We need a tracked, battery-driven carrier that brings one casualty, or stores, back from places where we can't send a stretcher team. Someone drives it by radio from cover. Our evacuation brigade's own repair workshop will build about 50 a year and mend them in the field, so aim for €9,000 each in parts and shop time.

It carries 150 kg. Empty it should weigh 150 kg, so that a few people can get it into a van. With its ends open it must stay within 2.1 m long, 1.1 m wide and 1.3 m high. We slide people in from either end, so keep the floor under 500 mm and let the edge of an opened end take 1,000 N while we load. The casualty lies down with the lower legs out over one opened end, which takes 1.25 m of support. The ground is mud, fields and rubble: at most 15 kPa under the tracks when loaded, 100 mm clear under the belly, and 15 degree slopes up and down. I want 3 km/h and an hour and a half of mixed driving. Rate each track's drive at 76 N m continuous. Our chargers and spares are 48 V, and the total draw should stay within 3.6 kW continuous. The electrics must meet IP65.

The driver needs a picture of the way ahead. Anyone standing beside it must be able to stop it without bending down, and it must stop by itself if the radio link drops. If it dies out there, two people have to be able to push it on level ground, or another vehicle has to pull it out. We'd also like a place up high for a 250 mm square kit box, with somewhere to bolt a light bracket beside it.

## Design

**1. What the loads ask**

I plan with 171 kg empty, since the groups don't come out lighter (see the check). Loaded, that is 321 kg or 3,150 N.

- Climb of 15 degrees: 815 N of slope plus about 300 N of rolling drag. At the sprocket's 67 mm pitch radius this is 37 N m a track.
- Turning on the spot at a friction of 0.7: 0.7 x 3,150 x 0.692 / 4 = 381 N m. Over the 744 mm between tracks, and with rolling drag, it takes about 45 N m a track.
- Loading: 1,000 N on an opened end's edge, far outside the tracks.

The 76 N m rating covers both driving cases.

**2. Long tracks, with the hull between them**

Two tracks 200 wide touch the ground over 692 mm: 3,150 / (2 x 0.2 x 0.692) = 11.4 kPa. Four wheels with patches of 100 x 150 mm would give 52 kPa.

The hull hangs between the tracks, from 120 to 370 mm above ground. The basket stands on its rim, with its floor at 417.5 mm. A hull of the same depth on top of the tracks, which reach 343 mm, would put the floor well over 500.

The price is access: the lid lies under the basket. Charging is therefore from outside, at the rear wall. Six M8 screws, reached through holes in the floor, and the mast cable's plug free the basket.

**3. Gates that stand on their own legs**

The basket is 1,100 long, and each end has a gate that folds down level. With one gate down and the other shut, a casualty has about 1.43 m.

The gate's outer rail lies 896 mm from the middle, but the front contact ends at 300. With the centre of mass estimated 73 mm behind the middle, 1,000 N tips with 596 N m against 626 that hold: a factor of 1.05. Ballast would cost mass, and the longer tracks that the check asks for give only 1.6 on their own.

So each gate gets two fold-out legs of 20 x 20 aluminium tube. The tipping line moves to 801 mm, and the worse end has a factor of about 13. With the load in the middle of the rail, a leg takes at most about 500 x 335 / 240 = 700 N, or 6 MPa in compression. It stands 8 degrees past upright, so load presses it onto its stop. On firm ground its sole bears 35 mm outside the pivot, which adds 700 x 0.035 = 25 N m, or some 40 MPa. With all of the load at one corner, these figures about double. Two cord stays hold a lowered gate in travel, when the legs are folded.

**4. Two gear motors laid lengthwise**

Each track has its own motor, and steering is by speed difference. One motor with clutches and steering brakes would add a gearbox that the workshop must mend.

Motor and brake are 239 mm long and the reducer is 88 wide. In line they need 327 mm, but half the hull is 260 inside. A hypoid reducer turns the motor along the hull.

- Torque: 4.8 N m x 20 x 0.92 = 88 N m. The reducer bears 100 continuously and 200 for seconds; the controller stops at 150.
- Speed: 150 rpm x 8 teeth x 52.6 mm = 3.8 km/h.
- Shaft: at 150 N m the track pulls 2.2 kN. The sprocket sits between two bearings, so this doesn't load the reducer. The 25 mm C45 shaft sees about 95 MPa before the keyway's notch.
- Brake: 8 N m x 20 = 160 N m, against 27 to hold a track on 15 degrees.

**5. Only the front wheels are sprung**

The rear stations have dead axles in the side plates. The front pair sits on a swing arm that rises 31 mm, since going forward it meets most stones first. Springing every station would triple the arms and springs.

A rising front wheel would slacken the track. A link from the arm pushes the idler 11 mm forward and keeps the track's path within 0.7 mm. A spring behind the idler would do this too, but in reverse the link sees twice the track's pull, 4.5 kN, and a spring would give way.

The idler's axle slides in an open slot, whose upper prong is a cantilever. A 6 mm doubler takes that prong from 4 to 10 mm.

Four 30 x 30 x 2 tubes run through both track frames and the hull. Half the loaded weight, 110 mm outside the hull, makes 173 N m; on one tube alone that is about 93 MPa.

**6. A stop that needs no software**

A 48 V, 40 Ah pack lies in the hull between the motors. A normally closed loop feeds the contactor and both brakes. It runs through the brake-release switches and up to a button 1,095 mm above ground. Pressing the button, pulling a release or cutting the mast cable drops power and sets the brakes, except one that its own release holds open. The control board does the same when the radio signal is lost.

Camera and radio sit on a gantry astride the rear gate, which leaves both basket sides free for lifting. The gantry also carries a kit tray with two M8 bolts in its wall. The mast cable runs inside the gantry's left arm and post, from a plug on the hull. The isolator's power leads, the stop loop's last run and the radio's lead run in clips along the battery tray.

For recovery, two pull handles on the rear wall release the brakes, and two tow eyes stand out behind the tracks.

**7. Making 50 a year for €9,000**

- Hull, side plates, arms and lugs: laser-cut steel, folded where needed, then welded. Cast frames would need patterns that 50 a year don't repay.
- Basket and gates: sawn 20 x 20 x 1.5 tube. Bought mesh is held mostly by cable ties, so a torn panel is changed with a knife and simple hand tools. On the gate's hinge rail ties would stop it shutting, so screws and washers hold the mesh there.
- Wheels: one turned aluminium wheel serves all 16 places, with a rubber tyre vulcanised on.
- Shafts, axles and housings: turned, with seats cut to the bearings.
- Camera hood: printed in ASA.
- Bought: tracks, gear motors, bearings, seals, battery, controllers, switches, radio and camera.

**8. Order of assembly**

1. Weld hull and track frames; weld basket, gates, arms and gantry; coat them.
2. Slide in each spring slack, then its swing arm and pivot bolt; run the preload screw home from behind.
3. Fit hull housing, sprocket, shaft, outer bearing and gear motor. Tighten the outer housing once it sits on the shaft.
4. Fit axles, wheels, idler and tension screw. Put on the track with the idler back and the outer wheels off, then tension it.
5. Fit equipment plate, battery and cables; close the lid.
6. Fit floor, mesh, gates and legs to the basket, and bolt it on.
7. Fit camera and radio to the gantry, bolt it on and plug in the mast cable.

In service, once its lock screw is slackened, a socket through a track window turns the tension screw.

**9. Check against the brief**

- Payload 150 kg: to be tested as a whole.
- Empty mass 150 kg: missed. Hull 29, track frames 26, wheels 14, drive shafts 9, tracks 16, gear motors 22, battery 15, electrics 6, basket 27 and gantry 7 make 171 kg, and the longer tracks and frames asked for below, with two more wheels a track, add an estimated 10. To the buyer: may the basket and gantry, 34 kg, go into the van separately?
- Size: met, 1,852 x 960 x 1,150 mm with the gates down.
- Loading from either end: missed for broad casualties. The way in is about 485 mm wide, with some 560 mm of height under the gantry at the rear, but a large man's shoulders measure some 525. The gate posts must stand wider apart, and so must the gantry's: the wider rear gate comes down between them, where only 540 mm is free. Floor: met, 417.5 mm. Lying length: met, 1.43 m.
- 1,000 N on a gate: met for tipping, with both legs down on firm ground. Strength: missed at the legs' stop pins, otherwise to be tested. With the whole load on one corner, a leg's lug of 5 mm would come near its yield, so the lugs are 8 mm thick, which about halves the stress. The leg's 10 mm stop pin would take 1,400 x 35 / 17 = 2.9 kN, some 8.5 mm from its lug: about 250 MPa, past the 235 of its steel. It must be thicker. With them folded nobody may sit there, and nothing enforces this. A sole presses 0.44 MPa, or twice that with the load on one corner, so soft ground may give. The tracks' ground contact must therefore reach 100 mm further at each end: without legs, 1,677 x 0.473 = 793 N m then hold against 496. Still to be worked out for this are a pair of wheels under each track's middle span, which grows from 505 to 605 mm, the idler's link, a whole number of track links, and tow eyes farther back. Turning then takes 56 N m a track. The stays must bear that load too: 1,000 x 335 / 183 = 1.8 kN, at worst all on one. That is too much for a 4 mm cord all of polyester, so theirs has an aramid core, and must break at no less than 5 kN with its eyes. The basket's rail behind that stay's post may then come near its yield, which is to be tested.
- Ground pressure: met as a mean, 11.4 kPa, but missed at the front end with 300 N of the casualty's legs on the front gate. The weight then acts 92 mm ahead of the contact's middle: 11.4 x (1 + 6 x 92 / 692) = 20 kPa. With the legs on the rear gate instead, the rear end gets about 19. The longer contact, at 331 kg with its own 10, makes the worse end 9.1 x (1 + 6 x 92 / 892) = 14.7 kPa. That is too close to 15 to call met on an estimated centre of mass: the loaded carrier must be weighed at each end. Belly: met, 118 mm under the drain plug.
- 15 degrees up: met, 37 of 76 N m. Down: only with a limit of use, which the buyer has still to accept. With the casualty's legs on the front gate, an emergency stop from full speed pitches it an estimated 12 degrees, and somewhat steeper ground could turn it over. Take such descents at half speed, or gantry first if the driver can see the carrier itself, since the camera then looks uphill. A tilt sensor on the control board halves the speed by itself on descents from 8 degrees, whichever end leads.
- Speed: met, 3.8 km/h. Drive rating: met for torque, 88 N m, but missed for heat. A steady 76 N m on both tracks leaves some 0.7 kW in the closed hull. At 10 K for each 130 W, its sheet would warm by some 54 K, and the board halves the speed at 50 C in the battery. More cooling must be worked out, then tested.
- Running time: to be tested; 1,920 Wh at an assumed 900 W gives 2.1 hours.
- 48 V: met. 3.6 kW: 2 x 76 N m at 150 rpm is 2.4 kW, or about 3.1 kW drawn at 92% and an assumed 85%; to be tested. Short peaks go higher.
- IP65: to be tested. The lid has a 3 mm gasket squeezed to 2, and the panel fittings have seals. The camera box is drained, not sealed: water can reach what is in it, so its radio, camera, button and both aerials are IP67.
- Picture ahead and stop on lost signal: met by layout; the functions are to be tested. Standing stop: met at the rear end, but missed beside the front, which is over 1 m from the only button. The basket's front corners must each get a button in the same loop, at standing height. Still to be worked out are posts that leave the camera its view, and a cable with its own plug, since the mast cable's six cores are in use and the basket lifts off.
- Pushing by two people: to be tested, some 350 N expected on the level. Tow points: fitted; a slanting pull on the hull's 2 mm side is to be tested.
- Kit box: met, about 285 mm free inside the tray's bolts. Light bracket: met, those two M8 bolts, 164 mm apart, take one up to 5 mm thick in place of their square washers.
- €9,000: not costed; parts and shop hours must be priced before release. Laser-cut plate, sawn tube, one shared wheel and bought drives serve it.

The model below doesn't have the longer tracks, the front buttons, the wider gate openings and gantry, the thicker leg stops and the added cooling yet. Three things hold up its release:

1. Price it; settle the mass and the limit on descents with the buyer.
2. Redraw tracks, tow eyes, gate openings, gantry and leg stops; weigh the loaded carrier at each end.
3. Add front buttons and cooling; try full stops on a 15 degree descent.

design.py (build123d, millimetres) builds the pieces and their assembly, and ends with product, the parts list, where each made piece names the folder of its shop programs. Its other words: bodies: what moves as one, the first standing still; joins: how the copies of a body hold; joints: a tree, each at 0 in the pose drawn; stops: copies that meet at the end of a range; loops: pins that close a linkage; couples: gears, screws, belts and cables; rolls: how it runs on the floor; springs: their two ends; cables: drawn only; order: each copy with the way it comes from, and how far; show: about six seconds of the product at work; along: threaded on before the wire is fixed; slings: cloth or cord fast to two bodies; carries: the load of its use; yearly: how many are made in a year; spec: the ratings, loads, sizes and flows of such a product; drives: what moves each axis; tools: tool points with their payload. Part 1 of 4:

FILE: design.py
"""Tracked casualty carrier. x runs across, the front gate is at -y, z is up; both gates are lowered."""
from functools import cache
from itertools import product as each
from math import atan2, cos, degrees, dist, hypot, pi, radians, sin, tan

from build123d import *


X, Y, Z = Vector(1, 0, 0), Vector(0, 1, 0), Vector(0, 0, 1)
SIDES = (-1, 1)  # right, left; also front, rear
BASE = (Align.CENTER, Align.CENTER, Align.MIN)
CUT = Mode.SUBTRACT
CLEAR = {3: 3.4, 4: 4.5, 5: 5.5, 6: 6.6, 8: 9, 10: 11, 12: 12.5, 16: 16.5}  # clearance holes
PITCH = {3: 0.5, 4: 0.7, 5: 0.8, 6: 1, 8: 1.25, 10: 1.5, 12: 1.75, 16: 2}
LEAD, TIGHT = 0.5, 0.02  # lead-in chamfer; how much a seat is under its bearing's outer ring (N7)

# Tracks. Points on the side are (y, z); "u" is measured from a track's middle plane.
TRACK_X, TRACK_W, BELT_T, GROUSER_H, GROUSER_L, LINKS = 372, 200, 9, 14, 12, 43
WINDOW, GUIDE_U, GUIDE_H, GUIDE_L = (22, 31), (15, 38), 18, 28
TRACK_CLIP = (20, 21.5, 11)  # a steel saddle round the bar between each two windows
WHEEL_D, WHEEL_W, WHEEL_U, RIM_D = 124, 24, 42, 104
WHEEL_R = WHEEL_D / 2
AXLE_Z = GROUSER_H + BELT_T + WHEEL_R
REAR, SECOND, FRONT, IDLER = (392, AXLE_Z), (205, AXLE_Z), (-300, AXLE_Z), (-438, 258)
STATIONS = (REAR, SECOND, FRONT, IDLER)
DRIVE, PIVOT = (297, 258), (-218, 130)

# Wheels and axles
B3204, B6204, B6205 = (20, 47, 20.6, 28.6), (20, 47, 14, 28.6), (25, 52, 15, 33.6)  # bore, outside, width, inner ring
AXLE_D, CAP_U, HUB_D, HUB_W, LIP_D = 20, 61, 66, 28, 42
HUB_BOSS, RIM_GROOVE = (60, 6.5), (99, 8)  # the hub's inner end; the groove that keys the tyre
RECESS_D, RECESS_DEPTH = 94, 8
BACK_RECESS_D, BACK_RECESS_DEPTH = 90, 7  # lightens the wheel from the side of the frame
CLIP_D, CLIP_W = 49.5, 1.85  # groove for DIN 472 47
BEARING_U = CAP_U - B3204[2]
CAP_D, CAP_T, CAP_SINK = 40, 11, (26, 4)
AXLE_L, AXLE_TAP, SLEEVE_D, SLEEVE_BORE = 2 * CAP_U - 1, 22, 28, 20.5
IDLER_BARREL_D, TENSION_TRAVEL, TAKE_UP = 32, 40, 12  # the idler goes back to free the track, and forward as it stretches

# Track frames
PLATE_T, PLATE_U, BOSS_R, DRIVE_BOSS_R = 4, 27, 28, 38
FRAME_TUBE = (30, 30, 2, 3)  # width, height, wall, corner
FRAME_TUBE_Y, FRAME_TUBE_Z = (358, 214, 87, -116), 167
DECK_Y, DECK_Z, DECK_T = (-131, 110), 233, 2
DECK_HOLES = [(90 - 50 * i, 211) for i in range(5)]
NOSE_HOLES, SMALL_HOLE = [(-292, 228), (-322, 230)], 10
PEAK, NOTCH, NOSE_EDGE = (240, 288), (-210, 170), [(-264, 236), (-264, 244), (-345, 268)]
ARCH, HEEL = [(-215, 104), (83, 104), (146, 62)], (380, 186)
SCALLOP, CHIN, FORK_R = (298, 110), (-376, 186), 32  # the plates' edge keeps away from the guide lugs between the wheels
FORK_DOUBLER_T, FORK_DOUBLER_HEEL = 6, (-360, 250)  # inside each plate, above the idler's slot; its lower rear corner
NOSE_TIE_Y, NOSE_TIE_Z, NOSE_TIE_T, DECK_STUD, DECK_STUD_Y = (-345, -268), 244, 3, (8, 30), (-105, -277)
ARM_U, ARM_R, ARM_SWING, PIVOT_D, BUSH_D, BUSH_L, BUSH_FLANGE = 21, 24, 20, 21, 25, 8, (34, 1.6)
CROSS_T, ARM_SEAT_H, CROSS_PLATE = 6, 44, (40, 10)
SPRING_Z, SEAT_Y, PRELOAD_L, CUP_DEPTH = 205, (-18, -252), 40, 10
SPRING = dict(wire=7.5, outer=40, active_coils=16, free_length=206)  # 940 N as fitted, which holds 860 N at the wheel
SPIGOT_FLANGE, SPIGOT_NOSE = (40, 4), (24, 12)
SPIGOT_AT, SPIGOT_HEAD, SPIGOT_ROD, SPIGOT_EYE = (-232, SPRING_Z), (12, 20), (22.5, 145), 12.2  # the head reaches so far ahead of its pin and behind it
SPRING_Y = (SEAT_Y[0] - SPIGOT_FLANGE[1], SPIGOT_AT[0] + SPIGOT_HEAD[1])
SPRING_L = SPRING_Y[0] - SPRING_Y[1]
TENSION_AF, TENSION_HEX, TENSION_THREAD, TENSION_PILOT = 13, 10, 90, 8
# A link from the swing arm pushes the idler 11 forward as the front wheel rises 31, so that the track's path stays 2263.5 long within 0.7.
LINK_AT, LINK_EYE_R, LINK_PIN, LINK_BUSH = (-230, 107), 13, (12, 50), (12.05, 14, 15)
PIN_SEAT = LINK_PIN[0] - 0.03  # press fit for the link's and the spigot's m6 pins
LINK, LINK_TAIL, LINK_SOCKET, LINK_WINDOW, LINK_WASHER = (195, 40, 20), 12, 20, (16, 2), (8.4, 16, 1.6)  # from pin to end, width, thickness

# Hull
HULL_X, HULL_T, HULL_R, HULL_TOP, RIM_T = 262, 2, 3, 370, 5
HULL_LINE = [(-455, HULL_TOP), (-530, 340), (-530, 232), (-330, 120), (400, 120), (450, 170), (450, HULL_TOP)]  # belly and rear
HULL_IN, HULL_REAR, RIM_Z = HULL_X - HULL_T, HULL_LINE[-1][0], HULL_TOP + RIM_T
RIM_Y, HATCH, LID, LID_T, GASKET_T, GASKET_SET = (-460, HULL_REAR), (440, 830), (476, 876), 2, 3, 2  # spacers hold the foam gasket to two thirds
LID_SPACER_D, THREAD_BUSH = 8, (12, 12)
LID_SCREWS = [(s * 229, y) for s in SIDES for y in range(-426, 427, 142)] + [(x, s * 426) for s in SIDES for x in (-76, 76)]
MOUNT_X, MOUNT_Y, MOUNT_EAR, WELD_NUT = 279, (-330, 20, 370), (36, 40), (14, 6.5)
BONDED = {5: (5.7, 10, 1), 6: (6.7, 11, 1), 8: (8.7, 13, 1)}  # sealing washers under the screws that go into the hull
TOW_EYE, TOW_EYE_AT, TOW_HOLE = (105, 40, 6), (485, 275), 22  # they stand out behind the tracks and the rear wall's fittings
CROSS_TUBE, CROSS_TUBE_Y = (20, 20, 1.5, 2.5), (-300, -35, 395)
SHELF_Z = FRAME_TUBE_Z + FRAME_TUBE[1] / 2
PANEL = {"Isolator": 32, "Charge socket": 22, "Release guide": 12, "Breather": 16, "Mast socket": 16, "Stop button": 22, "Aerial": 12}  # threads
ISOLATOR_AT, CHARGE_AT, SIDE_PORT = (-185, 300), (80, 300), (425, 320)  # (x, z) on the rear wall; (y, z) of breather and mast socket on the sides
SEAL_T, SEAL_SET, DRAIN_Y, DRAIN_D = 1, 0.8, 60, 16  # flat seals, free and squeezed

# Drive line, along x from the middle
TEETH, SPROCKET_T, TOOTH_R, TOOTH_W, SPROCKET_PCD, PILOT_D = 8, 12, 77, (24, 16), 66, 40
SEAT_X, SHAFT_X, SHAFT_D, SHAFT_COLLAR, SHAFT_END = 256, 170, 25, 32, 458
HUB_X, HUB_FLANGE = TRACK_X - SPROCKET_T / 2 - 10, (82, 10)
OUTER_X = TRACK_X + PLATE_U + PLATE_T
SPACER_L, SPACER_D = 16, 34
HUB_L, NUT_X = OUTER_X - SPACER_L - HUB_X, OUTER_X + B6204[2] + SPACER_L
KEY, KEY_L, KEY_X, KEY_DEPTH, KEYWAY_TO = (8, 7), (50, 28), (200, 371), 4, 15.8  # DIN 6885, in the reducer and in the hub
OUTER_HOUSING, OUTER_PCD, OUTER_HOLE = (72, 18), 60, 7  # the wide holes in the plate let the housing centre itself on the shaft
REDUCER_X, REDUCER_W, REDUCER_PILOT, REDUCER_PCD, MOTOR_UP, MOTOR_Y = 191, 88, (70, 4), 85, 50, -80  # size 50 hypoid reducer
HOUSING_X, REDUCER_TAP = REDUCER_X + REDUCER_W / 2, 14
HOUSING_FLANGE, HOUSING_NOSE, SEAL = (110, HULL_X - HOUSING_X), (60, 35), (32, 47, 7)
O_RING, O_RING_GROOVE, HOLDING_TAP, BEARING_FLOAT = (64, 2), (2.7, 1.5), 13, 2
DOUBLER, DOUBLER_Z = (134, 172, 4), 280
MOTOR_SQUARE, MOTOR_D, MOTOR_L, MOTOR_PCD, BRAKE_L, RATIO = 110, 104, 187, 130, 52, 20  # 110 frame
BRAKE_D, RELEASE_ARM, RELEASE_CLOCK, RELEASE_SWING, RELEASE_PULL = 96, 118, 15, 6, 12  # each brake's hand release, and the stroke of its handle
RELEASE_X, RELEASE_Z = REDUCER_X + RELEASE_ARM * sin(radians(RELEASE_CLOCK)), DRIVE[1] + MOTOR_UP - RELEASE_ARM * cos(radians(RELEASE_CLOCK))
REAR_PORTS = {"Isolator": [ISOLATOR_AT], "Charge socket": [CHARGE_AT], "Release guide": [(s * RELEASE_X, RELEASE_Z) for s in SIDES]}

# Electrics in the hull
BATTERY, BATTERY_Y, TRAY_T, TRAY_H, MAT_T = (240, 384, 165), 180, 2, 50, 3
BATTERY_Z = SHELF_Z + TRAY_T + MAT_T
STRAP_W, STRAP_T, STRAP_X, PAD, PAD_SET = 80, 2, 25, (60, 300, 6), 4
SHELF_T, SHELF_W, SHELF_Y, SHELF_SCREW_X, SHELF_NOTCH = 5, 430, (-318, -23), 190, (256, 32)
UNIT_Z = SHELF_Z + SHELF_T
CONTROLLER, CONTROLLER_AT = (110, 180, 48), [(s * 152, -180) for s in SIDES]
FUSE_AT, CONTACTOR_AT, CONVERTER_AT, BOARD_AT = (-62, -125), (25, -92), (25, -178), (0, -268)
CONTROLLER_HOLES = [(a * 45, b * 82) for a, b in each(SIDES, SIDES)]
FUSE_HOLES, CONTACTOR_HOLES, CONVERTER_HOLES = [(0, -42), (0, 42)], [(-35, 0), (35, 0)], [(-43, 0), (43, 0)]
BOARD, BOARD_LIFT, LUG_T = (130, 84, 1.6), 8, 4
BOARD_HOLES = [(a * 60, b * 37) for a, b in each(SIDES, SIDES)]
PLUGS = {"J1": (20, 28), "J2": (30, -28), "J3": (-20, 28), "J4": (-50, 0), "J5": (50, 0), "J6": (-42, 28), "J7": (42, 28), "J8": (-10, -28), "J10": (30, -2)}
BATTERY_PLUG, BATTERY_SIGNAL = (80, 14, 125), (55, 8, 145)  # x, length and height of its keyed power plugs and of its signal plug
TRAY_HALF, CLIP_H, LANE_Z, LANE_PITCH, CLIP_Y = BATTERY[0] / 2 + 5, 7, 217, 10, (25, 185)  # the cables run in clips along the tray's walls

# Basket and gates
TUBE = (20, 20, 1.5, 2.5)
T = TUBE[0]
BASKET_W, BASKET_L, WALL_H, OPENING = 950, 1100, 340, 500
BEARER_Z = RIM_Z + T
FLOOR_Z, FLOOR_T = BEARER_Z + T, 2.5
SIDE_X, END_Y, POST_L, END_RAIL_L = (BASKET_W - T) / 2, (BASKET_L - T) / 2, WALL_H - 2 * T, (BASKET_W - OPENING) / 2
GATE_POST_X, RAIL_Z = (OPENING + T) / 2, (FLOOR_Z + T / 2, FLOOR_Z + WALL_H - T / 2)
BEARER_Y, FLOOR_BEARER_Y, FLOOR_BEARER_L, FLOOR_SCREW_X, RUNNER_X = 150, 480, 860, (-400, 0, 400), 250
FLOOR_SCREWS = [(x, s * y) for y in (BEARER_Y, FLOOR_BEARER_Y) for s in SIDES for x in FLOOR_SCREW_X]
LEDGE, LEDGE_X, LEDGE_Y = (30, 270, 2), 453, (-330, 0, 330)  # under the floor's long edges
WIRE, CELL = 1, (12.5, 25)
MESH_Z, MESH_ROWS, SIDE_MESH, END_MESH, GATE_MESH = FLOOR_Z + 5, 13, (7, 41), (266.5, 15), 35  # first wire, cells
TIE_W, TIE_T = 4.6, 1
RAIL_TIES, POST_TIES, CORNER_REACH = (26, 138, 238, 363, 476), (448.5, 616.5), (11.5, 21)  # on a post, one tie lies over a wire and one under
CLAMP, CLAMP_L, CLAMP_BOLT_Z = (30, 30, 2, 2), 330, (470, 695)
GATE_W, GATE_L, HINGE, HINGE_X, EYE_R, PIN_D, LUG_PLATE = 476, 335, (-561, FLOOR_Z - T / 2), 190, 10, 10, 5  # shut, a gate stands on the end bearer
GATE_TIE_X, MESH_WASHER = (-175, -62.5, 62.5, 175), (5.3, 15, 1.2)  # on the hinge rail, where a tie would keep the gate from shutting, screws and washers hold the mesh
GATE_Y, GATE_Z = HINGE[0] - EYE_R, HINGE[1] + EYE_R + T / 2
STAY_Z, STAY_AT, HOOK_AT, EYE_T, FERRULE = 655, 260, 274, 3, (16, 9, 5)  # a ferrule and a screw head pass in the 12 between gate and post
STUD_Z, HOOK_REACH = FLOOR_Z + HOOK_AT, GATE_POST_X - (GATE_W - T) / 2
HOOK, HOOK_SLOT, LOOP_AT, WASHER, WAVE_GAP = (22, 56, 4), 7.5, 48, (6.4, 12, 1.6), 0.7  # the hooks lie under a lowered gate
STOP_PIN, STOP_PIN_AT, HOOK_OVER = (5, 6), 15, 0.5  # behind each hook's pivot; a hook that misses its stud turns 2 degrees on
TUBE_SLEEVE_D = 10  # welded through the tubes at each M6 screw
STAY_RUN = (GATE_Y - STAY_AT + END_Y, GATE_Z - STAY_Z)

# For loading, each gate stands on two legs; for travel they fold across it, side by side behind its outer rail
LEG, LEG_L, LEG_TAIL, LEG_SPLAY, SOLE = (T, T, 1.5, 1.5), 396, 20, 8, (40, 6)  # from the pivot to the sole and to the top; degrees past upright
LEG_X, LEG_AT, LEG_SWING = 191, (230, 265), 90 + LEG_SPLAY
LEG_Z = LEG_L * cos(radians(LEG_SPLAY)) + SOLE[0] / 2 * sin(radians(LEG_SPLAY))
LEG_BORE, LEG_EYE_R, LEG_LUG_T, LEG_WASHER, DISC = 10.2, 13, 8, (10.5, 20, 2), (10.2, 20, 1.1, 1.25)  # a disc spring's bore, outside, thickness and fitted height
LEG_STOP = (10, 15)
LEG_STOP_AT = (-(T + LEG_STOP[0]) / 2 * tan(radians(LEG_SWING / 2)), (T + LEG_STOP[0]) / 2)

# Gantry
POST = (40, 20, 1.5, 2.5)
GANTRY_X, GANTRY_Y, GANTRY_TOP, GUSSET = 280, 670, 1018, 75
ARM_Y, GANTRY_FOOT, FOOT_BOLT = (462, 730), (40, 110, 5), 40
GANTRY_Z = BEARER_Z + GANTRY_FOOT[2]
CABLE_D, CABLE_HOLE, FOOT_HOLE, CRUSH_D = 7, 12, 17, 14
MAST_BUSH, ARM_GROMMET = (CABLE_D, CABLE_HOLE, 25), (11, 14, 3)  # bore, outside, length
SHEET_T, SHEET_R, CORNER_GAP = 1.5, 1.5, 0.2
TRAY, TRAY_AT, TRAY_BOLTS = (300, 300, 42), (-140, 795), (-72, 92)
BACK_PORTS, FRONT_AERIAL = {"Stop button": (245, 1095), "Aerial": (55, 1050)}, (56, 56, 6)  # (x, z) on the camera box's back
BOX, BOX_X, BOX_Y, BACK_T, BOX_FRAME_T = (272, 132, 55), 152, 657, 3, 4
BOX_Z = GANTRY_TOP + BOX[1] / 2
CAMERA_X, CAMERA_D, CAMERA_L, CAMERA_FACE, CAMERA_PCD = 82, 74, 82, 56, 50
HOOD_D, HOOD_L, HOOD_PCD = (105, 80), (48, 76), 89
COVER_X, COVER, COVER_PITCH, COVER_OPENING = 222, 126, 108, 84
BACK_SCREWS = [(a * 126, b * 56) for a in (-1, 0, 1) for b in SIDES]
RADIO, RADIO_X, RADIO_HOLES = (100, 80, 28), 160, [(a * 42, b * 32) for a, b in each(SIDES, SIDES)]

# Cross holes in tubes: (distance from the start, the face it is drilled from, size, walls)
BEARER_HOLES = [(BASKET_W / 2 + x, Y, 4, 1) for x in FLOOR_SCREW_X]
FLOOR_BEARER_HOLES = [(FLOOR_BEARER_L / 2 + x, Y, 4, 1) for x in FLOOR_SCREW_X]
MIDDLE_POST_HOLES = [(z - FLOOR_Z - T, X, TUBE_SLEEVE_D, 2) for z in CLAMP_BOLT_Z]
CLAMP_HOLES = [(z - FLOOR_Z - FLOOR_T, face, d, 1) for z in CLAMP_BOLT_Z for face, d in ((X, CLEAR[6]), (-X, TUBE_SLEEVE_D + 0.5))]
GATE_POST_HOLES = [(STAY_Z - FLOOR_Z - T, X, TUBE_SLEEVE_D, 2), (STUD_Z - FLOOR_Z - T, Y, TUBE_SLEEVE_D, 2)]
GATE_RAIL_HOLES = [(GATE_W / 2 + x, Y, 4, 1) for x in GATE_TIE_X]  # in the outer rail they face the hinge, under its ties
GATE_SIDE_HOLES = [(STAY_AT - T, X, TUBE_SLEEVE_D, 2), (HOOK_AT - T, Y, TUBE_SLEEVE_D, 2)]
LEG_HOLES = [(LEG_TAIL, Y, LEG_BORE, 2)]
ARM_HOLES = [(GANTRY_Y - ARM_Y[0] + a, Y, d, 2) for a, d in ((-FOOT_BOLT, CRUSH_D), (FOOT_BOLT, CRUSH_D))] + [(GANTRY_Y - ARM_Y[0], -Y, ARM_GROMMET[1], 1)]
BEAM_HOLES = [(2 * GANTRY_X + POST[1] / 2 - 1, Y, CABLE_HOLE, 2)]
CROSS_TUBE_L = 2 * HULL_IN
CROSS_TUBE_HOLES = [(CROSS_TUBE_L / 2 + s * x, Y, THREAD_BUSH[0], 1) for s in SIDES for x in (STRAP_X, SHELF_SCREW_X)]


# ---------------------------------------------------------------- sketches and features that many pieces share

def placed(at, way=Z, across=None):
    """A place whose own z points along way, and whose own x along across."""
    return Plane(origin=at, z_dir=way, x_dir=across or (Y if abs(Vector(way).X) > 0.9 else X)).location


def circle_of(d, count, start=0, about=(0, 0)):
    return [(about[0] + d / 2 * cos(a), about[1] + d / 2 * sin(a)) for a in (radians(start + 360 * i / count) for i in range(count))]


def round_on(at, way, d, length, mode=Mode.ADD):
    """A round boss or bore from a point."""
    with Locations(placed(at, way)):
        Cylinder(d / 2, length, align=BASE, mode=mode)


def block_on(at, size, corner=0, mode=Mode.ADD):
    """A block that stands on a point, with its upright edges rounded."""
    with BuildSketch(Plane(origin=at), mode=Mode.PRIVATE) as plan:
        RectangleRounded(*size[:2], corner) if corner else Rectangle(*size[:2])
    extrude(plan.sketch, size[2], mode=mode)


def pierce(points, d):
    """Holes in the sketch at hand."""
    with Locations(*points):
        Circle(d / 2, mode=CUT)


def half_section(points):
    """A turned piece's half section from (diameter, z) corners; a third number is the chamfer there."""
    corners, flat = [Vector(p[0] / 2, p[1]) for p in points], []
    for i, (p, c) in enumerate(zip(points, corners)):
        flat += [c + (corners[(i + k) % len(points)] - c).normalized() * p[2] for k in SIDES] if len(p) > 2 else [c]
    return Plane.XZ * Face(Wire.make_polygon(flat))


def rounded_outline(points):
    """An outline from (x, y) corners; a third number is the radius there."""
    with BuildSketch(mode=Mode.PRIVATE) as shape:
        add(Face(Wire.make_polygon([p[:2] for p in points])))
        for p in points:
            if len(p) > 2:
                fillet(shape.vertices().sort_by_distance((*p[:2], 0))[0], p[2])
    face = shape.sketch.face()
    return face if face.normal_at().Z > 0 else -face


def tangent(a, ra, b, rb):
    """The two ends of the line that touches circles a and b, on the right of the way from a to b."""
    turn = atan2(b[1] - a[1], b[0] - a[0]) - atan2((dist(a, b) ** 2 - (ra - rb) ** 2) ** 0.5, ra - rb)
    return [(c[0] + r * cos(turn), c[1] + r * sin(turn)) for c, r in ((a, ra), (b, rb))]


def folded_section(line, t, r):
    """The section of a folded strip: its right face follows the line, and each bend has the inner radius r."""
    p = [Vector(*q) for q in line]
    ways = [(b - a).normalized() for a, b in zip(p, p[1:])]
    right, left = [], []
    for i, q in enumerate(p):
        a, b = ways[max(i - 1, 0)], ways[min(i, len(ways) - 1)]
        inner = q + Z.cross(a + b) * (t / (1 + a.dot(b)))
        radii = [()] * 2 if i in (0, len(p) - 1) else [(r + t,), (r,)][::1 if a.cross(b).Z > 0 else -1]
        right.append((q.X, q.Y, *radii[0]))
        left.append((inner.X, inner.Y, *radii[1]))
    return rounded_outline(right + left[::-1])


def folded_pan(size):
    """A pan of sheet with four walls; the walls along x lap the ends of the other two."""
    (w, l, h), bend = size, SHEET_T + SHEET_R
    with BuildPart(mode=Mode.PRIVATE) as pan:
        for plane, across, along in ((Plane.XZ, w, l), (Plane.YZ, l, w)):
            extrude(plane * folded_section([(-across / 2, h), (-across / 2, 0), (across / 2, 0), (across / 2, h)], SHEET_T, SHEET_R), along / 2 - bend, both=True)
        for s in SIDES:
            block_on((0, s * (l - SHEET_T) / 2, bend), (w, SHEET_T, h - bend))
            block_on((s * (w - SHEET_T) / 2, 0, bend), (SHEET_T, l - 2 * (SHEET_T + CORNER_GAP), h - bend))
    return pan.part


def cut_tube(section, length, holes=()):
    """A sawn length of hollow section along z, with its cross holes."""
    w, h, wall, corner = section
    with BuildPart() as tube:
        with BuildSketch():
            RectangleRounded(w, h, corner)
            RectangleRounded(w - 2 * wall, h - 2 * wall, corner - wall, mode=CUT) if corner > wall else Rectangle(w - 2 * wall, h - 2 * wall, mode=CUT)
        extrude(amount=length)
        for along, face, size, walls in holes:
            deep = w if face.X else h
            round_on(face * (deep / 2) + Z * along, -face, size, deep * walls / 2, CUT)
    return tube.part


def sleeve(outside, bore, length):
    with BuildPart() as ring:
        revolve(half_section([(bore, 0, LEAD), (outside, 0, LEAD), (outside, length, LEAD), (bore, length, LEAD)]), Axis.Z)
    return ring.part


# ---------------------------------------------------------------- hull

@cache
def make_hull_shell():
    """Nose, belly and rear wall in one folded sheet; its own x and y are the vehicle's y and z."""
    with BuildPart() as shell:
        extrude(folded_section(HULL_LINE, HULL_T, HULL_R), HULL_IN, both=True)
        for name, points in REAR_PORTS.items():
            for x, z in points:
                round_on((HULL_REAR, z, x), -X, PANEL[name] + 0.4, HULL_T, CUT)
        round_on((DRAIN_Y, HULL_LINE[3][1], 0), Y, DRAIN_D, HULL_T, CUT)
    return shell.part


def frame_tube_holes():
    with Locations(*[(y, FRAME_TUBE_Z) for y in FRAME_TUBE_Y]):
        RectangleRounded(FRAME_TUBE[0] + 0.4, FRAME_TUBE[1] + 0.4, FRAME_TUBE[3], mode=CUT)


@cache
def make_hull_side():
    with BuildPart() as side:
        with BuildSketch():
            add(rounded_outline([HULL_LINE[0], *[(*p, HULL_R + HULL_T) for p in HULL_LINE[1:-1]], HULL_LINE[-1]]))
            pierce([DRIVE], HOUSING_FLANGE[0] + 4)
            pierce([SIDE_PORT], PANEL["Mast socket"] + 0.4)
            frame_tube_holes()
        extrude(amount=HULL_T)
    return side.part


@cache
def make_hull_doubler():
    """Welded all round over a window in the hull's side; it carries the bearing housing."""
    with BuildPart() as plate:
        with BuildSketch():
            with Locations((DRIVE[0], DOUBLER_Z)):
                RectangleRounded(*DOUBLER[:2], 20)
            pierce([DRIVE], HOUSING_NOSE[0] + 0.4)
            pierce(circle_of(REDUCER_PCD, 4, 45, DRIVE), CLEAR[8])
            pierce(circle_of(REDUCER_PCD, 2, 0, DRIVE), CLEAR[6])
        extrude(amount=DOUBLER[2])
    return plate.part


@cache
def make_hull_rim():
    with BuildPart() as rim:
        with BuildSketch():
            with Locations((0, sum(RIM_Y) / 2)):
                RectangleRounded(2 * HULL_X, RIM_Y[1] - RIM_Y[0], 2)
            with Locations(*[(0, y) for y in MOUNT_Y]):
                RectangleRounded(2 * MOUNT_X + MOUNT_EAR[0], MOUNT_EAR[1], 8)
            RectangleRounded(*HATCH, 20, mode=CUT)
            pierce(LID_SCREWS, 5)
            pierce([(s * MOUNT_X, y) for s in SIDES for y in MOUNT_Y], CLEAR[8])
        extrude(amount=RIM_T)
    return rim.part


@cache
def make_tow_eye():
    """Lap-welded to the hull's side; its origin is the hole for a shackle."""
    length, height, t = TOW_EYE
    with BuildPart() as eye:
        with BuildSketch():
            with Locations(((height - length) / 2, 0)):
                SlotOverall(length, height)
            pierce([(0, 0)], TOW_HOLE)
        extrude(amount=t)
    return eye.part


@cache
def make_cross_tube():
    return cut_tube(CROSS_TUBE, CROSS_TUBE_L, CROSS_TUBE_HOLES)


@cache
def make_lid():
    with BuildPart() as lid:
        with BuildSketch():
            RectangleRounded(*LID, 10)
            pierce(LID_SCREWS, CLEAR[5])
        extrude(amount=LID_T)
    return lid.part


@cache
def make_lid_gasket():
    with BuildPart() as gasket:
        with BuildSketch():
            RectangleRounded(*LID, 10)
            RectangleRounded(*HATCH, 20, mode=CUT)
            pierce(LID_SCREWS, LID_SPACER_D - 0.4)  # the spacers stay in it when the lid is lifted
        extrude(amount=GASKET_T)
    return gasket.part


STRAP_SCREWS = [(s * STRAP_X, y) for y in CROSS_TUBE_Y[1:] for s in SIDES]
TRAY_L = CROSS_TUBE_Y[2] - CROSS_TUBE_Y[1] + 30
TRAY_LINE = [(-TRAY_HALF, TRAY_H), (-TRAY_HALF, 0), (TRAY_HALF, 0), (TRAY_HALF, TRAY_H)]
STRAP_LEG, STRAP_H = BATTERY[1] / 2 + 2, BATTERY[2] + MAT_T + PAD_SET
STRAP_LINE = [(-TRAY_L / 2, 0), (-STRAP_LEG, 0), (-STRAP_LEG, STRAP_H), (STRAP_LEG, STRAP_H), (STRAP_LEG, 0), (TRAY_L / 2, 0)]


@cache
def make_battery_tray():
    with BuildPart() as tray:
        extrude(Plane.XZ * folded_section(TRAY_LINE, TRAY_T, TRAY_T), TRAY_L / 2, both=True)
        for x, y in STRAP_SCREWS:
            round_on((x, y - BATTERY_Y, 0), Z, CLEAR[6], TRAY_T, CUT)
    return tray.part


@cache
def make_battery_strap():
    with BuildPart() as strap:
        extrude(Plane.YZ * folded_section(STRAP_LINE, STRAP_T, STRAP_T), STRAP_W / 2, both=True)
        for x, y in STRAP_SCREWS:
            round_on((x, y - BATTERY_Y, 0), Z, CLEAR[6], STRAP_T, CUT)
    return strap.part


@cache
def make_battery_mat():
    with BuildPart() as mat:
        with BuildSketch():
            RectangleRounded(*BATTERY[:2], 8)
        extrude(amount=MAT_T)
    return mat.part


@cache
def make_battery_pad():
    """Foam that the strap squeezes onto the battery."""
    with BuildPart() as pad:
        block_on((0, 0, 0), PAD, 8)
    return pad.part


def around(at, holes):
    return [(at[0] + x, at[1] + y) for x, y in holes]


UNIT_SCREWS = [p for at in CONTROLLER_AT for p in around(at, CONTROLLER_HOLES)] + around(FUSE_AT, FUSE_HOLES) + around(CONTACTOR_AT, CONTACTOR_HOLES) + around(CONVERTER_AT, CONVERTER_HOLES)
SHELF_SCREWS = [(s * SHELF_SCREW_X, y) for y in CROSS_TUBE_Y[:2] for s in SIDES]


@cache
def make_equipment_plate():
    """Carries the electrics and spreads the controllers' heat."""
    with BuildPart() as plate:
        with BuildSketch():
            with Locations((0, sum(SHELF_Y) / 2)):
                RectangleRounded(SHELF_W, SHELF_Y[1] - SHELF_Y[0], 6)
            with Locations((0, SHELF_Y[1])):
                RectangleRounded(SHELF_NOTCH[0], 2 * SHELF_NOTCH[1], 4, mode=CUT)
            pierce(SHELF_SCREWS, CLEAR[6])
            pierce(UNIT_SCREWS, 4)
            pierce(around(BOARD_AT, BOARD_HOLES), 3)
        extrude(amount=SHELF_T)
    return plate.part


@cache
def make_control_board():
    with BuildPart() as board:
        with BuildSketch():
            Rectangle(*BOARD[:2])
            pierce(BOARD_HOLES, 3.2)
        extrude(amount=BOARD[2])
    return board.part


# ---------------------------------------------------------------- track frames and swing arms

def side_plate_sketch():
    """What the outer and the inner plate share. The curved slot's end is the swing arm's bump stop; the idler's axle runs in the straight slot.
    On the ground and at the nose, the guide lugs pass 12 to 16 from the bosses, where the wheels hold the track, and 35 or more from the middle of each span."""
    top, slot = IDLER[1] + FORK_R, AXLE_D + 0.4
    reach, rest = dist(PIVOT, FRONT), degrees(atan2(FRONT[1] - PIVOT[1], FRONT[0] - PIVOT[0]))
    spare, bump = degrees(0.5 / reach), circle_of(2 * reach, 1, rest - ARM_SWING, PIVOT)[0]

    def via(a, ra, corner, radius, b, rb):
        return tangent(a, ra, corner, 0)[0], (*corner, radius), tangent(corner, 0, b, rb)[1]

    with BuildSketch(mode=Mode.PRIVATE) as plate:
        add(rounded_outline([tangent(ARCH[-1], 0, SECOND, BOSS_R)[1], *via(SECOND, BOSS_R, SCALLOP, 60, REAR, BOSS_R), *via(REAR, BOSS_R, HEEL, 40, DRIVE, DRIVE_BOSS_R),
                             (DRIVE[0], DRIVE[1] + DRIVE_BOSS_R), (*PEAK, 20), (DECK_Y[1], DECK_Z, 4), (DECK_Y[0], DECK_Z, 2), (*NOTCH, 3), NOSE_EDGE[0], (*NOSE_EDGE[1], 3), (*NOSE_EDGE[2], 20),
                             (IDLER[0] + TENSION_TRAVEL, top, 20), (IDLER[0], top), *via(IDLER, FORK_R, CHIN, 100, bump, BOSS_R), tangent(bump, BOSS_R, ARCH[0], 0)[0], *[(*p, 6) for p in ARCH]]))
        for centre, r in ((SECOND, BOSS_R), (REAR, BOSS_R), (DRIVE, DRIVE_BOSS_R), (IDLER, FORK_R), (bump, BOSS_R)):
            with Locations(centre):
                Circle(r)
        frame_tube_holes()
        with Locations(IDLER):
            SlotOverall(2 * TENSION_TRAVEL + slot, slot, mode=CUT)
        SlotArc(Edge.make_circle(reach, Plane(origin=PIVOT), rest - ARM_SWING + spare, rest + ARM_SWING), SLEEVE_D + 1, mode=CUT)
        pierce([REAR, SECOND], AXLE_D + 0.3)
        pierce([PIVOT], CLEAR[16])
        pierce(DECK_HOLES + NOSE_HOLES, SMALL_HOLE)
    return plate.sketch


@cache
def make_outer_plate():
    with BuildPart() as plate:
        with BuildSketch():
            add(side_plate_sketch())
            pierce([DRIVE], LIP_D)
            pierce(circle_of(OUTER_PCD, 3, 0, DRIVE), OUTER_HOLE)
        extrude(amount=PLATE_T)
    return plate.part


@cache
def make_inner_plate():
    """Cut back so that a spanner reaches the hull housing's bolts, and lightened."""
    with BuildPart() as plate:
        with BuildSketch():
            add(side_plate_sketch())
            pierce([DRIVE], 2 * TOOTH_R)
            with Locations((DRIVE[0], DECK_Z - 20)):
                Rectangle(300, 100, align=(Align.CENTER, Align.MIN), mode=CUT)
            with Locations(*[((a + b) / 2, FRAME_TUBE_Z - 12) for a, b in zip(FRAME_TUBE_Y[1:], FRAME_TUBE_Y[2:])]):
                RectangleRounded(66, 56, 15, mode=CUT)
        extrude(amount=PLATE_T)
    return plate.part


@cache
def make_fork_doubler():
    """Thickens the prong on which the idler's axle bears. A gauge bar in the slot sets it flush, and it is welded along its top, rear and lower edges."""
    with BuildPart() as doubler:
        with BuildSketch() as outline:
            add(side_plate_sketch())
            with Locations(FORK_DOUBLER_HEEL):
                Rectangle(FORK_DOUBLER_HEEL[0] - IDLER[0] + FORK_R, 2 * FORK_R, align=(Align.MAX, Align.MIN), mode=Mode.INTERSECT)
            fillet(outline.vertices().group_by(Axis.Y)[0], 1.5)
        extrude(amount=FORK_DOUBLER_T)
    return doubler.part


@cache
def make_frame_tube():
    """It runs through both track frames and the hull, and is seal-welded to the hull's sides."""
    return cut_tube(FRAME_TUBE, 2 * OUTER_X)


def cross_plate(width, height, t, hole=0):
    """Welded between two plates."""
    with BuildPart() as plate:
        with BuildSketch():
            Rectangle(width, height)
            if hole:
                pierce([(0, 0)], hole)
        extrude(amount=t)
    return plate.part


@cache
def make_mud_deck():
    return cross_plate(2 * PLATE_U, DECK_Y[1] - DECK_Y[0], DECK_T)


@cache
def make_nose_tie():
    return cross_plate(2 * PLATE_U, NOSE_TIE_Y[1] - NOSE_TIE_Y[0], NOSE_TIE_T)


@cache
def make_cross_plate():
    """Tapped M12 for the screw that preloads the spring once the swing arm is in."""
    return cross_plate(2 * PLATE_U, *CROSS_PLATE, 12)


@cache
def make_arm_seat():
    """Ties the two arm plates together, ahead of the spring's pin."""
    return cross_plate(2 * ARM_U, ARM_SEAT_H, CROSS_T)


@cache
def make_arm_plate():
    """A bell crank from the front axle, round the idler link's pin and the pivot, up to the spring. Its tail under the first frame tube is the rebound stop."""
    top, under = SPRING_Z + ARM_SEAT_H / 2, FRAME_TUBE_Z - FRAME_TUBE[1] / 2
    back, front, tail = (SPIGOT_AT[0] + 12, top), (SEAT_Y[1] - CROSS_T - 10, top), (FRAME_TUBE_Y[-1] + 8, under - 14)
    with BuildPart() as plate:
        with BuildSketch():
            add(rounded_outline([*tangent(FRONT, ARM_R, LINK_AT, LINK_EYE_R), *tangent(LINK_AT, LINK_EYE_R, PIVOT, ARM_R), (*tail, 4), (tail[0], under, 4), (PIVOT[0] + 16, under, 10),
                                 (*back, 4), (*front, 4), tangent(front, 0, FRONT, ARM_R)[1]]))
            with Locations(FRONT):
                Circle(ARM_R)
            with Locations(LINK_AT):
                Circle(LINK_EYE_R)
            pierce([FRONT], AXLE_D + 0.3)
            pierce([LINK_AT, SPIGOT_AT], PIN_SEAT)
            pierce([PIVOT], BUSH_D)
        extrude(amount=PLATE_T)
    return plate.part


@cache
def make_pivot_sleeve():
    return sleeve(PIVOT_D - 0.2, CLEAR[16], 2 * PLATE_U)


@cache
def make_pivot_bush():
    d, t = BUSH_FLANGE
    with BuildPart() as bush:
        revolve(half_section([(PIVOT_D, -t, LEAD), (d, -t), (d, 0), (BUSH_D + 0.08, 0), (BUSH_D + 0.08, BUSH_L, LEAD), (PIVOT_D, BUSH_L, LEAD)]), Axis.Z)
    return bush.part


@cache
def make_spring_spigot():
    """Turns on a pin of the swing arm, so that its seat stays square to the spring; its rod guides the coils."""
    d, (ahead, seat), (nose, l), (rod, length) = SPIGOT_FLANGE[0], SPIGOT_HEAD, SPIGOT_NOSE, SPIGOT_ROD
    with BuildPart() as spigot:
        revolve(half_section([(0, -ahead), (d, -ahead, 4), (d, seat, LEAD), (nose, seat), (nose, seat + l), (rod, seat + l + 3), (rod, seat + length, 3), (0, seat + length)]), Axis.Z)
        round_on((-d / 2, 0, 0), X, SPIGOT_EYE, d, CUT)
    return spigot.part


@cache
def make_spring_cup():
    """The preload screw's end stands in its blind hole."""
    (d, t), (nose, l) = SPIGOT_FLANGE, SPIGOT_NOSE
    with BuildPart() as cup:
        revolve(half_section([(0, CUP_DEPTH), (CLEAR[12], CUP_DEPTH), (CLEAR[12], 0, LEAD), (d, 0, LEAD), (d, t, LEAD), (nose, t), (nose, t + l, 2), (0, t + l)]), Axis.Z)
    return cup.part


@cache
def make_arm_spring():
    with BuildPart() as spring:
        with BuildSketch():
            Circle(SPRING["outer"] / 2)
            Circle(SPRING["outer"] / 2 - SPRING["wire"], mode=CUT)
        extrude(amount=SPRING_L)
    return spring.part


ECLIP = {6: (12, 0.7), 8: (16, 1)}  # DIN 6799: outside, thickness
TENSION_GROOVE = tuple(-LINK_WASHER[2] - LINK_SOCKET - z for z in (1.4, 0.3))


@cache
def make_idler_link():
    """A strut along its own x from the pin. The tension screw's pilot stands in its end, and the window takes the screw's clip."""
    (length, width, t), (window, corner), start = LINK, LINK_WINDOW, LINK_SOCKET
    with BuildPart() as link:
        with BuildSketch():
            with Locations(((length - LINK_TAIL) / 2, 0)):
                RectangleRounded(length + LINK_TAIL, width, 2)
            with Locations((length / 2, 0)):
                RectangleRounded(length - 2 * start, window, corner, mode=CUT)
        extrude(amount=t)
        round_on((0, -width / 2, t / 2), Y, LINK_BUSH[1], width, CUT)
        round_on((length, 0, t / 2), -X, TENSION_PILOT + 0.3, LINK_SOCKET, CUT)
    return link.part


@cache
def make_tension_screw():
    """Its shoulder bears on the idler link, and its M12 thread pushes the idler axle forward. A 13 mm socket reaches its head through a window of the track."""
    (a, b), tail, d = TENSION_GROOVE, TENSION_GROOVE[0] - 5, TENSION_PILOT
    with BuildPart() as screw:
        revolve(half_section([(0, tail), (d, tail, LEAD), (d, a), (6, a), (6, b), (d, b), (d, 0), (12, 0, LEAD), (12, TENSION_THREAD), (0, TENSION_THREAD)]), Axis.Z)
        hexagon(TENSION_AF, TENSION_HEX, TENSION_THREAD)
    return screw.part


# ---------------------------------------------------------------- wheels

SEAT_Z, GROOVE_Z = (BEARING_U - WHEEL_U, CAP_U - WHEEL_U), (4, 4 + RIM_GROOVE[1])


@cache
def make_wheel():
    bore, (a, b), (boss, back), (groove, _), (near, far) = B3204[1] - TIGHT, SEAT_Z, HUB_BOSS, RIM_GROOVE, GROOVE_Z
    with BuildPart() as wheel:
        revolve(half_section([(bore, -back, LEAD), (boss, -back, 1), (boss, 0), (RIM_D, 0), (RIM_D, near), (groove, near), (groove, far), (RIM_D, far), (RIM_D, WHEEL_W),
                              (HUB_D, WHEEL_W), (HUB_D, HUB_W, 1.5), (LIP_D, HUB_W, LEAD), (LIP_D, b), (bore, b), (bore, a), (CLIP_D, a), (CLIP_D, a - CLIP_W), (bore, a - CLIP_W)]), Axis.Z)
        with BuildSketch(Plane.XY.offset(WHEEL_W)):
            Circle(RECESS_D / 2)
            Circle(HUB_D / 2, mode=CUT)
        extrude(amount=-RECESS_DEPTH, mode=CUT)
        with BuildSketch():
            Circle(BACK_RECESS_D / 2)
            Circle(boss / 2, mode=CUT)
        extrude(amount=BACK_RECESS_DEPTH, mode=CUT)
    return wheel.part


@cache
def make_tyre():
    """Vulcanised onto the wheel, and keyed into the rim's groove."""
    rim, groove, (near, far) = RIM_D / 2, RIM_GROOVE[0] / 2, GROOVE_Z
    with BuildPart() as tyre:
        revolve(Plane.XZ * rounded_outline([(rim, 0), (WHEEL_R, 0, 4), (WHEEL_R, WHEEL_W, 4), (rim, WHEEL_W), (rim, far), (groove, far), (groove, near), (rim, near)]), Axis.Z)
    return tyre.part


@cache
def make_wheel_cap():
    """Clamps the bearing's inner ring, and closes the hub with a narrow gap."""
    sink, depth = CAP_SINK
    with BuildPart() as cap:
        revolve(half_section([(CLEAR[10], 0), (SLEEVE_D, 0), (SLEEVE_D, 1), (CAP_D, 1, LEAD), (CAP_D, CAP_T, 1.5), (sink, CAP_T, LEAD), (sink, CAP_T - depth), (CLEAR[10], CAP_T - depth)]), Axis.Z)
    return cap.part


def tapped_ends():
    """The M10 thread and the deeper core hole in each end of an axle."""
    for s in SIDES:
        round_on((0, 0, s * AXLE_L / 2), Z * -s, 10, AXLE_TAP, CUT)
        round_on((0, 0, s * AXLE_L / 2), Z * -s, 10 - PITCH[10], AXLE_TAP + 5, CUT)


@cache
def make_axle():
    with BuildPart() as axle:
        revolve(half_section([(0, -AXLE_L / 2), (AXLE_D, -AXLE_L / 2, 1), (AXLE_D, AXLE_L / 2, 1), (0, AXLE_L / 2)]), Axis.Z)
        tapped_ends()
    return axle.part


IDLER_GROOVE = (PLATE_U - FORK_DOUBLER_T - 0.4, PLATE_U + PLATE_T + 0.4)

@cache
def make_idler_axle():
    """Its two grooves slide in the side plates' slots; the tension screw goes through its middle, and a set screw from below locks it."""
    a, b = IDLER_GROOVE
    half = [(IDLER_BARREL_D, a, LEAD), (AXLE_D, a), (AXLE_D, b), (SLEEVE_D, b), (SLEEVE_D, BEARING_U), (AXLE_D, BEARING_U), (AXLE_D, AXLE_L / 2, 1), (0, AXLE_L / 2)]
    with BuildPart() as axle:
        revolve(half_section([(d, -z, *c) for d, z, *c in half[::-1]] + half), Axis.Z)
        tapped_ends()
        round_on((IDLER_BARREL_D / 2, 0, 0), -X, 12, IDLER_BARREL_D, CUT)
        round_on((0, 0, 0), -Y, 6, IDLER_BARREL_D, CUT)
    return axle.part


@cache
def make_frame_sleeve():
    return sleeve(SLEEVE_D, SLEEVE_BORE, 2 * PLATE_U)


@cache
def make_arm_sleeve():
    return sleeve(SLEEVE_D, SLEEVE_BORE, 2 * ARM_U)


@cache
def make_long_spacer():
    return sleeve(SLEEVE_D, SLEEVE_BORE, BEARING_U - ARM_U - PLATE_T)


@cache
def make_short_spacer():
    return sleeve(SLEEVE_D, SLEEVE_BORE, BEARING_U - PLATE_U - PLATE_T)


@cache
def make_drive_spacer():
    """Its wide end bears on the sprocket hub, and its chamfered end on the bearing's inner ring."""
    with BuildPart() as spacer:
        revolve(half_section([(SLEEVE_BORE, 0, LEAD), (SPACER_D, 0, LEAD), (SPACER_D, SPACER_L, (SPACER_D - SLEEVE_D) / 2 + LEAD), (SLEEVE_BORE, SPACER_L, LEAD)]), Axis.Z)
    return spacer.part


@cache
def make_drive_collar():
    return sleeve(SLEEVE_D, SLEEVE_BORE, SPACER_L)


# ---------------------------------------------------------------- drive line

SHAFT_STEP = HUB_X + HUB_L - 0.5


@cache
def make_drive_shaft():
    """Its own z is the distance from the vehicle's middle; the end is threaded M16."""
    seat, start = SHAFT_D + TIGHT / 2, SEAT_X - B6205[2]  # k5, for the inner bearing
    with BuildPart() as shaft:
        revolve(half_section([(0, SHAFT_X), (SHAFT_D, SHAFT_X, 1), (SHAFT_D, start - 1), (seat, start), (seat, SEAT_X),
                              (SHAFT_COLLAR, SEAT_X, 1), (SHAFT_COLLAR, HUB_X, LEAD), (SHAFT_D, HUB_X), (SHAFT_D, SHAFT_STEP, LEAD),
                              (AXLE_D, SHAFT_STEP), (AXLE_D, NUT_X - 4, LEAD), (16, NUT_X - 4), (16, SHAFT_END, 1.5), (0, SHAFT_END)]), Axis.Z)
        with BuildSketch(Plane.YZ.offset(SHAFT_D / 2 - KEY_DEPTH)):
            for x, length in zip(KEY_X, KEY_L):
                with Locations((0, x)):
                    SlotOverall(length, KEY[0], rotation=90)
        extrude(amount=KEY_DEPTH, mode=CUT)
    return shaft.part


def keyway(length, z=0):
    block_on((KEYWAY_TO / 2, 0, z), (KEYWAY_TO, KEY[0], length), mode=CUT)


@cache
def make_sprocket_hub():
    d, t = HUB_FLANGE
    with BuildPart() as hub:
        revolve(half_section([(SHAFT_D, 0, LEAD), (d, 0, LEAD), (d, t, LEAD), (PILOT_D, t), (PILOT_D, HUB_L, 1), (SHAFT_D, HUB_L, LEAD)]), Axis.Z)
        keyway(HUB_L)
        for p in circle_of(SPROCKET_PCD, 4, 45):
            round_on((*p, 0), Z, 8, t, CUT)
    return hub.part


@cache
def make_sprocket():
    root, tip = TOOTH_W
    tooth = rounded_outline([(WHEEL_R - 3, -root / 2 - 1), (TOOTH_R, -tip / 2, 3), (TOOTH_R, tip / 2, 3), (WHEEL_R - 3, root / 2 + 1)])
    with BuildPart() as sprocket:
        with BuildSketch():
            Circle(WHEEL_R)
            with PolarLocations(0, TEETH):
                add(tooth)
            pierce([(0, 0)], PILOT_D + 0.3)
            pierce(circle_of(SPROCKET_PCD, 4, 45), CLEAR[8])
        extrude(amount=SPROCKET_T)
    return sprocket.part


@cache
def make_hull_housing():
    """Holds the seal, and centres the reducer and the inner bearing, which floats in its seat (H7). Its flange bears on the doubler metal to metal, round an O-ring."""
    (d, t), (nose, l), pilot, seat, bore = HOUSING_FLANGE, HOUSING_NOSE, REDUCER_PILOT[1] + 0.5, SEAT_X - HOUSING_X + BEARING_FLOAT, B6205[1] + TIGHT
    with BuildPart() as housing:
        revolve(half_section([(REDUCER_PILOT[0], 0, LEAD), (d, 0, 1), (d, t, 1), (nose, t), (nose, l, 1), (SEAL[1], l, LEAD), (SEAL[1], l - SEAL[2]), (LIP_D, l - SEAL[2]), (LIP_D, seat),
                              (bore, seat), (bore, pilot, LEAD), (REDUCER_PILOT[0], pilot)]), Axis.Z)
        with BuildSketch(Plane.XY.offset(t)):
            Circle((sum(O_RING) + O_RING_GROOVE[0]) / 2)
            Circle((sum(O_RING) - O_RING_GROOVE[0]) / 2, mode=CUT)
        extrude(amount=-O_RING_GROOVE[1], mode=CUT)
        for p in circle_of(REDUCER_PCD, 4, 45):
            round_on((*p, 0), Z, CLEAR[8], t, CUT)
        for p in circle_of(REDUCER_PCD, 2):
            round_on((*p, t), -Z, 6, HOLDING_TAP, CUT)
            round_on((*p, t), -Z, 6 - PITCH[6], HOLDING_TAP + 4, CUT)
    return housing.part


@cache
def make_outer_housing():
    d, l = OUTER_HOUSING
    with BuildPart() as housing:
        revolve(half_section([(B6204[1] - TIGHT, 0, LEAD), (d, 0, LEAD), (d, l, 1.5), (LIP_D, l, LEAD), (LIP_D, B6204[2]), (B6204[1] - TIGHT, B6204[2])]), Axis.Z)
        for p in circle_of(OUTER_PCD, 3):
            round_on((*p, 0), Z, CLEAR[6], l, CUT)
    return housing.part


# ---------------------------------------------------------------- basket and gates

@cache
def make_end_bearer():
    return cut_tube(TUBE, BASKET_W)


@cache
def make_bearer():
    return cut_tube(TUBE, BASKET_W, BEARER_HOLES)


@cache
def make_floor_bearer():
    return cut_tube(TUBE, FLOOR_BEARER_L, FLOOR_BEARER_HOLES)


@cache
def make_runner():
    return cut_tube(TUBE, BASKET_L - 2 * TUBE[3])


@cache
def make_side_rail():
    return cut_tube(TUBE, BASKET_L - 2 * T)


@cache
def make_end_rail():
    return cut_tube(TUBE, END_RAIL_L)


@cache
def make_post():
    return cut_tube(TUBE, POST_L)


@cache
def make_middle_post():
    return cut_tube(TUBE, POST_L, MIDDLE_POST_HOLES)


@cache
def make_gate_post():
    return cut_tube(TUBE, POST_L, GATE_POST_HOLES)


@cache
def make_mesh_clamp():
    """Presses the ends of a wall's two mesh panels onto the middle post."""
    return cut_tube(CLAMP, CLAMP_L, CLAMP_HOLES)


@cache
def make_gate_rail():
    return cut_tube(TUBE, GATE_W, GATE_RAIL_HOLES)


@cache
def make_gate_side():
    return cut_tube(TUBE, GATE_L - 2 * T, GATE_SIDE_HOLES)


@cache
def make_basket_tab():
    inner, half = RUNNER_X + T / 2 - MOUNT_X, MOUNT_EAR[1] / 2
    with BuildPart() as tab:
        with BuildSketch():
            add(rounded_outline([(inner, -half), (MOUNT_EAR[0] / 2, -half, 8), (MOUNT_EAR[0] / 2, half, 8), (inner, half)]))
            pierce([(0, 0)], CLEAR[8] + 1)
        extrude(amount=CROSS_T)
    return tab.part


@cache
def make_floor():
    """The large holes drain it, and let a key reach the basket's screws."""
    with BuildPart() as floor:
        with BuildSketch():
            RectangleRounded(BASKET_W - 2 * T - 5, BASKET_L - 2 * T - 8, 5)
            pierce(FLOOR_SCREWS, CLEAR[5])
            pierce([(s * MOUNT_X, y) for s in SIDES for y in MOUNT_Y], 16)
        extrude(amount=FLOOR_T)
    return floor.part


@cache
def make_floor_ledge():
    """Welded under a side rail."""
    with BuildPart() as ledge:
        block_on((0, 0, 0), LEDGE, 3)
    return ledge.part


def hinge_lug(foot):
    """An eye about the origin, joined to the straight foot by which it is welded."""
    with BuildPart() as lug:
        with BuildSketch():
            Circle(EYE_R)
            add(rounded_outline([*tangent((0, 0), EYE_R, foot[0], 0), *tangent(foot[1], 0, (0, 0), EYE_R)]))
            pierce([(0, 0)], PIN_D + 0.2)
        extrude(amount=LUG_PLATE)
    return lug.part


@cache
def make_basket_lug():
    return hinge_lug([(-BASKET_L / 2 - HINGE[0], z - HINGE[1]) for z in (BEARER_Z + 2, FLOOR_Z - 2)])


@cache
def make_gate_lug():
    return hinge_lug([(-EYE_R - 2, EYE_R), (-EYE_R - T + 2, EYE_R)])


PIN_GROOVE = (2 * LUG_PLATE + 0.9, 2 * LUG_PLATE + 2)


@cache
def make_hinge_pin():
    (a, b), d = PIN_GROOVE, PIN_D - 0.1
    with BuildPart() as pin:
        revolve(half_section([(0, -3), (14, -3, LEAD), (14, 0), (d, 0), (d, a), (8, a), (8, b), (d, b), (d, b + 3, LEAD), (0, b + 3)]), Axis.Z)
    return pin.part


STUD_D, STUD_AF, STUD_SHANK, STUD_NECK, STUD_HEAD = 6, 12, 30, (1.5, 7.6), 2.5


@cache
def make_latch_stud():
    """The gate's hook drops onto its neck; the shank is threaded M6."""
    a, b = STUD_NECK
    with BuildPart() as stud:
        revolve(half_section([(0, -STUD_SHANK), (STUD_D, -STUD_SHANK, LEAD), (STUD_D, b), (0, b)]), Axis.Z)
        hexagon(STUD_AF, a)
        hexagon(STUD_AF, STUD_HEAD, b)
    return stud.part


@cache
def make_gate_hook():
    """Turns toward its own y onto the stud, and lies there by its weight and a wave washer; open, its heel meets the stop pin.
    If it misses the stud, its spur meets that pin, and it holds the gate plainly ajar. One hook of each gate has a pull loop in its tail."""
    (w, l, t), (near, far) = HOOK, (HOOK_REACH + s * HOOK_SLOT / 2 for s in SIDES)
    mouth = [(far, w / 2, 3), (far, -STUD_D / 2, STUD_D / 2), (near, -STUD_D / 2, STUD_D / 2), (near, 1, 5), (near - 4, w / 2, 3)]
    heel = [(-w / 2, -STOP_PIN[0] / 2, 0.8), (-STOP_PIN_AT - 4, -STOP_PIN[0] / 2, 1), (-STOP_PIN_AT - 4, -w / 2, 4)]
    face = STOP_PIN[0] / 2 + HOOK_OVER
    spur = [(face + 8, w / 2, 2), (face + 8, STOP_PIN_AT + 4, 4), (face, STOP_PIN_AT + 4, 1), (face, w / 2, 0.8)]
    with BuildPart() as hook:
        with BuildSketch():
            add(rounded_outline([(l, -w / 2, 8), (l, w / 2, 8), *mouth, *spur, (-w / 2, w / 2, 10), *heel]))
            pierce([(0, 0)], 6.3)
            pierce([(LOOP_AT, 0)], 4)
        extrude(amount=t)
    return hook.part


@cache
def make_gate_leg():
    """Its bore keeps the pivot's nut from turning."""
    return cut_tube(LEG, LEG_TAIL + LEG_L - SOLE[1], LEG_HOLES)


@cache
def make_leg_lug():
    """Welded to the inner face of a gate side, and cut back under it for the hook's heel. Its origin is the leg's pivot, and its own x points outward.
    The folded leg lies against the stop pin on it; swung out past upright, the leg's top bears on the same pin."""
    side, inner, (low, top) = GATE_W / 2 - T - LEG_X, LEG_STOP_AT[0] - LEG_STOP[0], (GATE_Z + s * (T / 2 - 1) - LEG_Z for s in SIDES)
    with BuildPart() as lug:
        with BuildSketch():
            Circle(LEG_EYE_R)
            add(rounded_outline([(LEG_EYE_R, 0), (LEG_EYE_R, low, 3), (side, low), (side, top), (inner, top, 20), (inner, T / 2, 8), tangent((inner, T / 2), 0, (0, 0), LEG_EYE_R)[1]]))
            pierce([(0, 0)], LEG_BORE)
        extrude(amount=LEG_LUG_T)
    return lug.part


def sawn_sleeve(outside, bore, length):
    with BuildPart() as tube:
        with BuildSketch():
            Circle(outside / 2)
            pierce([(0, 0)], bore)
        extrude(amount=length)
    return tube.part


@cache
def make_tube_sleeve():
    return sawn_sleeve(TUBE_SLEEVE_D, CLEAR[6], T)


@cache
def make_clamp_spacer():
    """Passes through the mesh clamp's far wall, and bears on the near one."""
    return sawn_sleeve(TUBE_SLEEVE_D, CLEAR[6], CLAMP[0] - CLAMP[2])


# ---------------------------------------------------------------- gantry

@cache
def make_gantry_arm():
    return cut_tube(POST, ARM_Y[1] - ARM_Y[0], ARM_HOLES)


@cache
def make_crush_sleeve():
    """Welded through a gantry arm, so that the bolt can't flatten it."""
    return sawn_sleeve(CRUSH_D, CLEAR[8], POST[1])


@cache
def make_gantry_post():
    return cut_tube(POST, GANTRY_TOP - POST[1] - GANTRY_Z)


@cache
def make_gantry_beam():
    return cut_tube(POST, 2 * GANTRY_X + POST[1], BEAM_HOLES)


@cache
def make_gantry_foot():
    with BuildPart() as foot:
        with BuildSketch():
            RectangleRounded(*GANTRY_FOOT[:2], 6)
            pierce([(0, s * FOOT_BOLT) for s in SIDES], CLEAR[8])
            pierce([(0, 0)], FOOT_HOLE)
        extrude(amount=GANTRY_FOOT[2])
    return foot.part


@cache
def make_gusset():
    with BuildPart() as gusset:
        with BuildSketch():
            add(rounded_outline([(0, 0), (GUSSET, 0), (GUSSET, 4), (4, GUSSET), (0, GUSSET)]))
        extrude(amount=BACK_T)
    return gusset.part
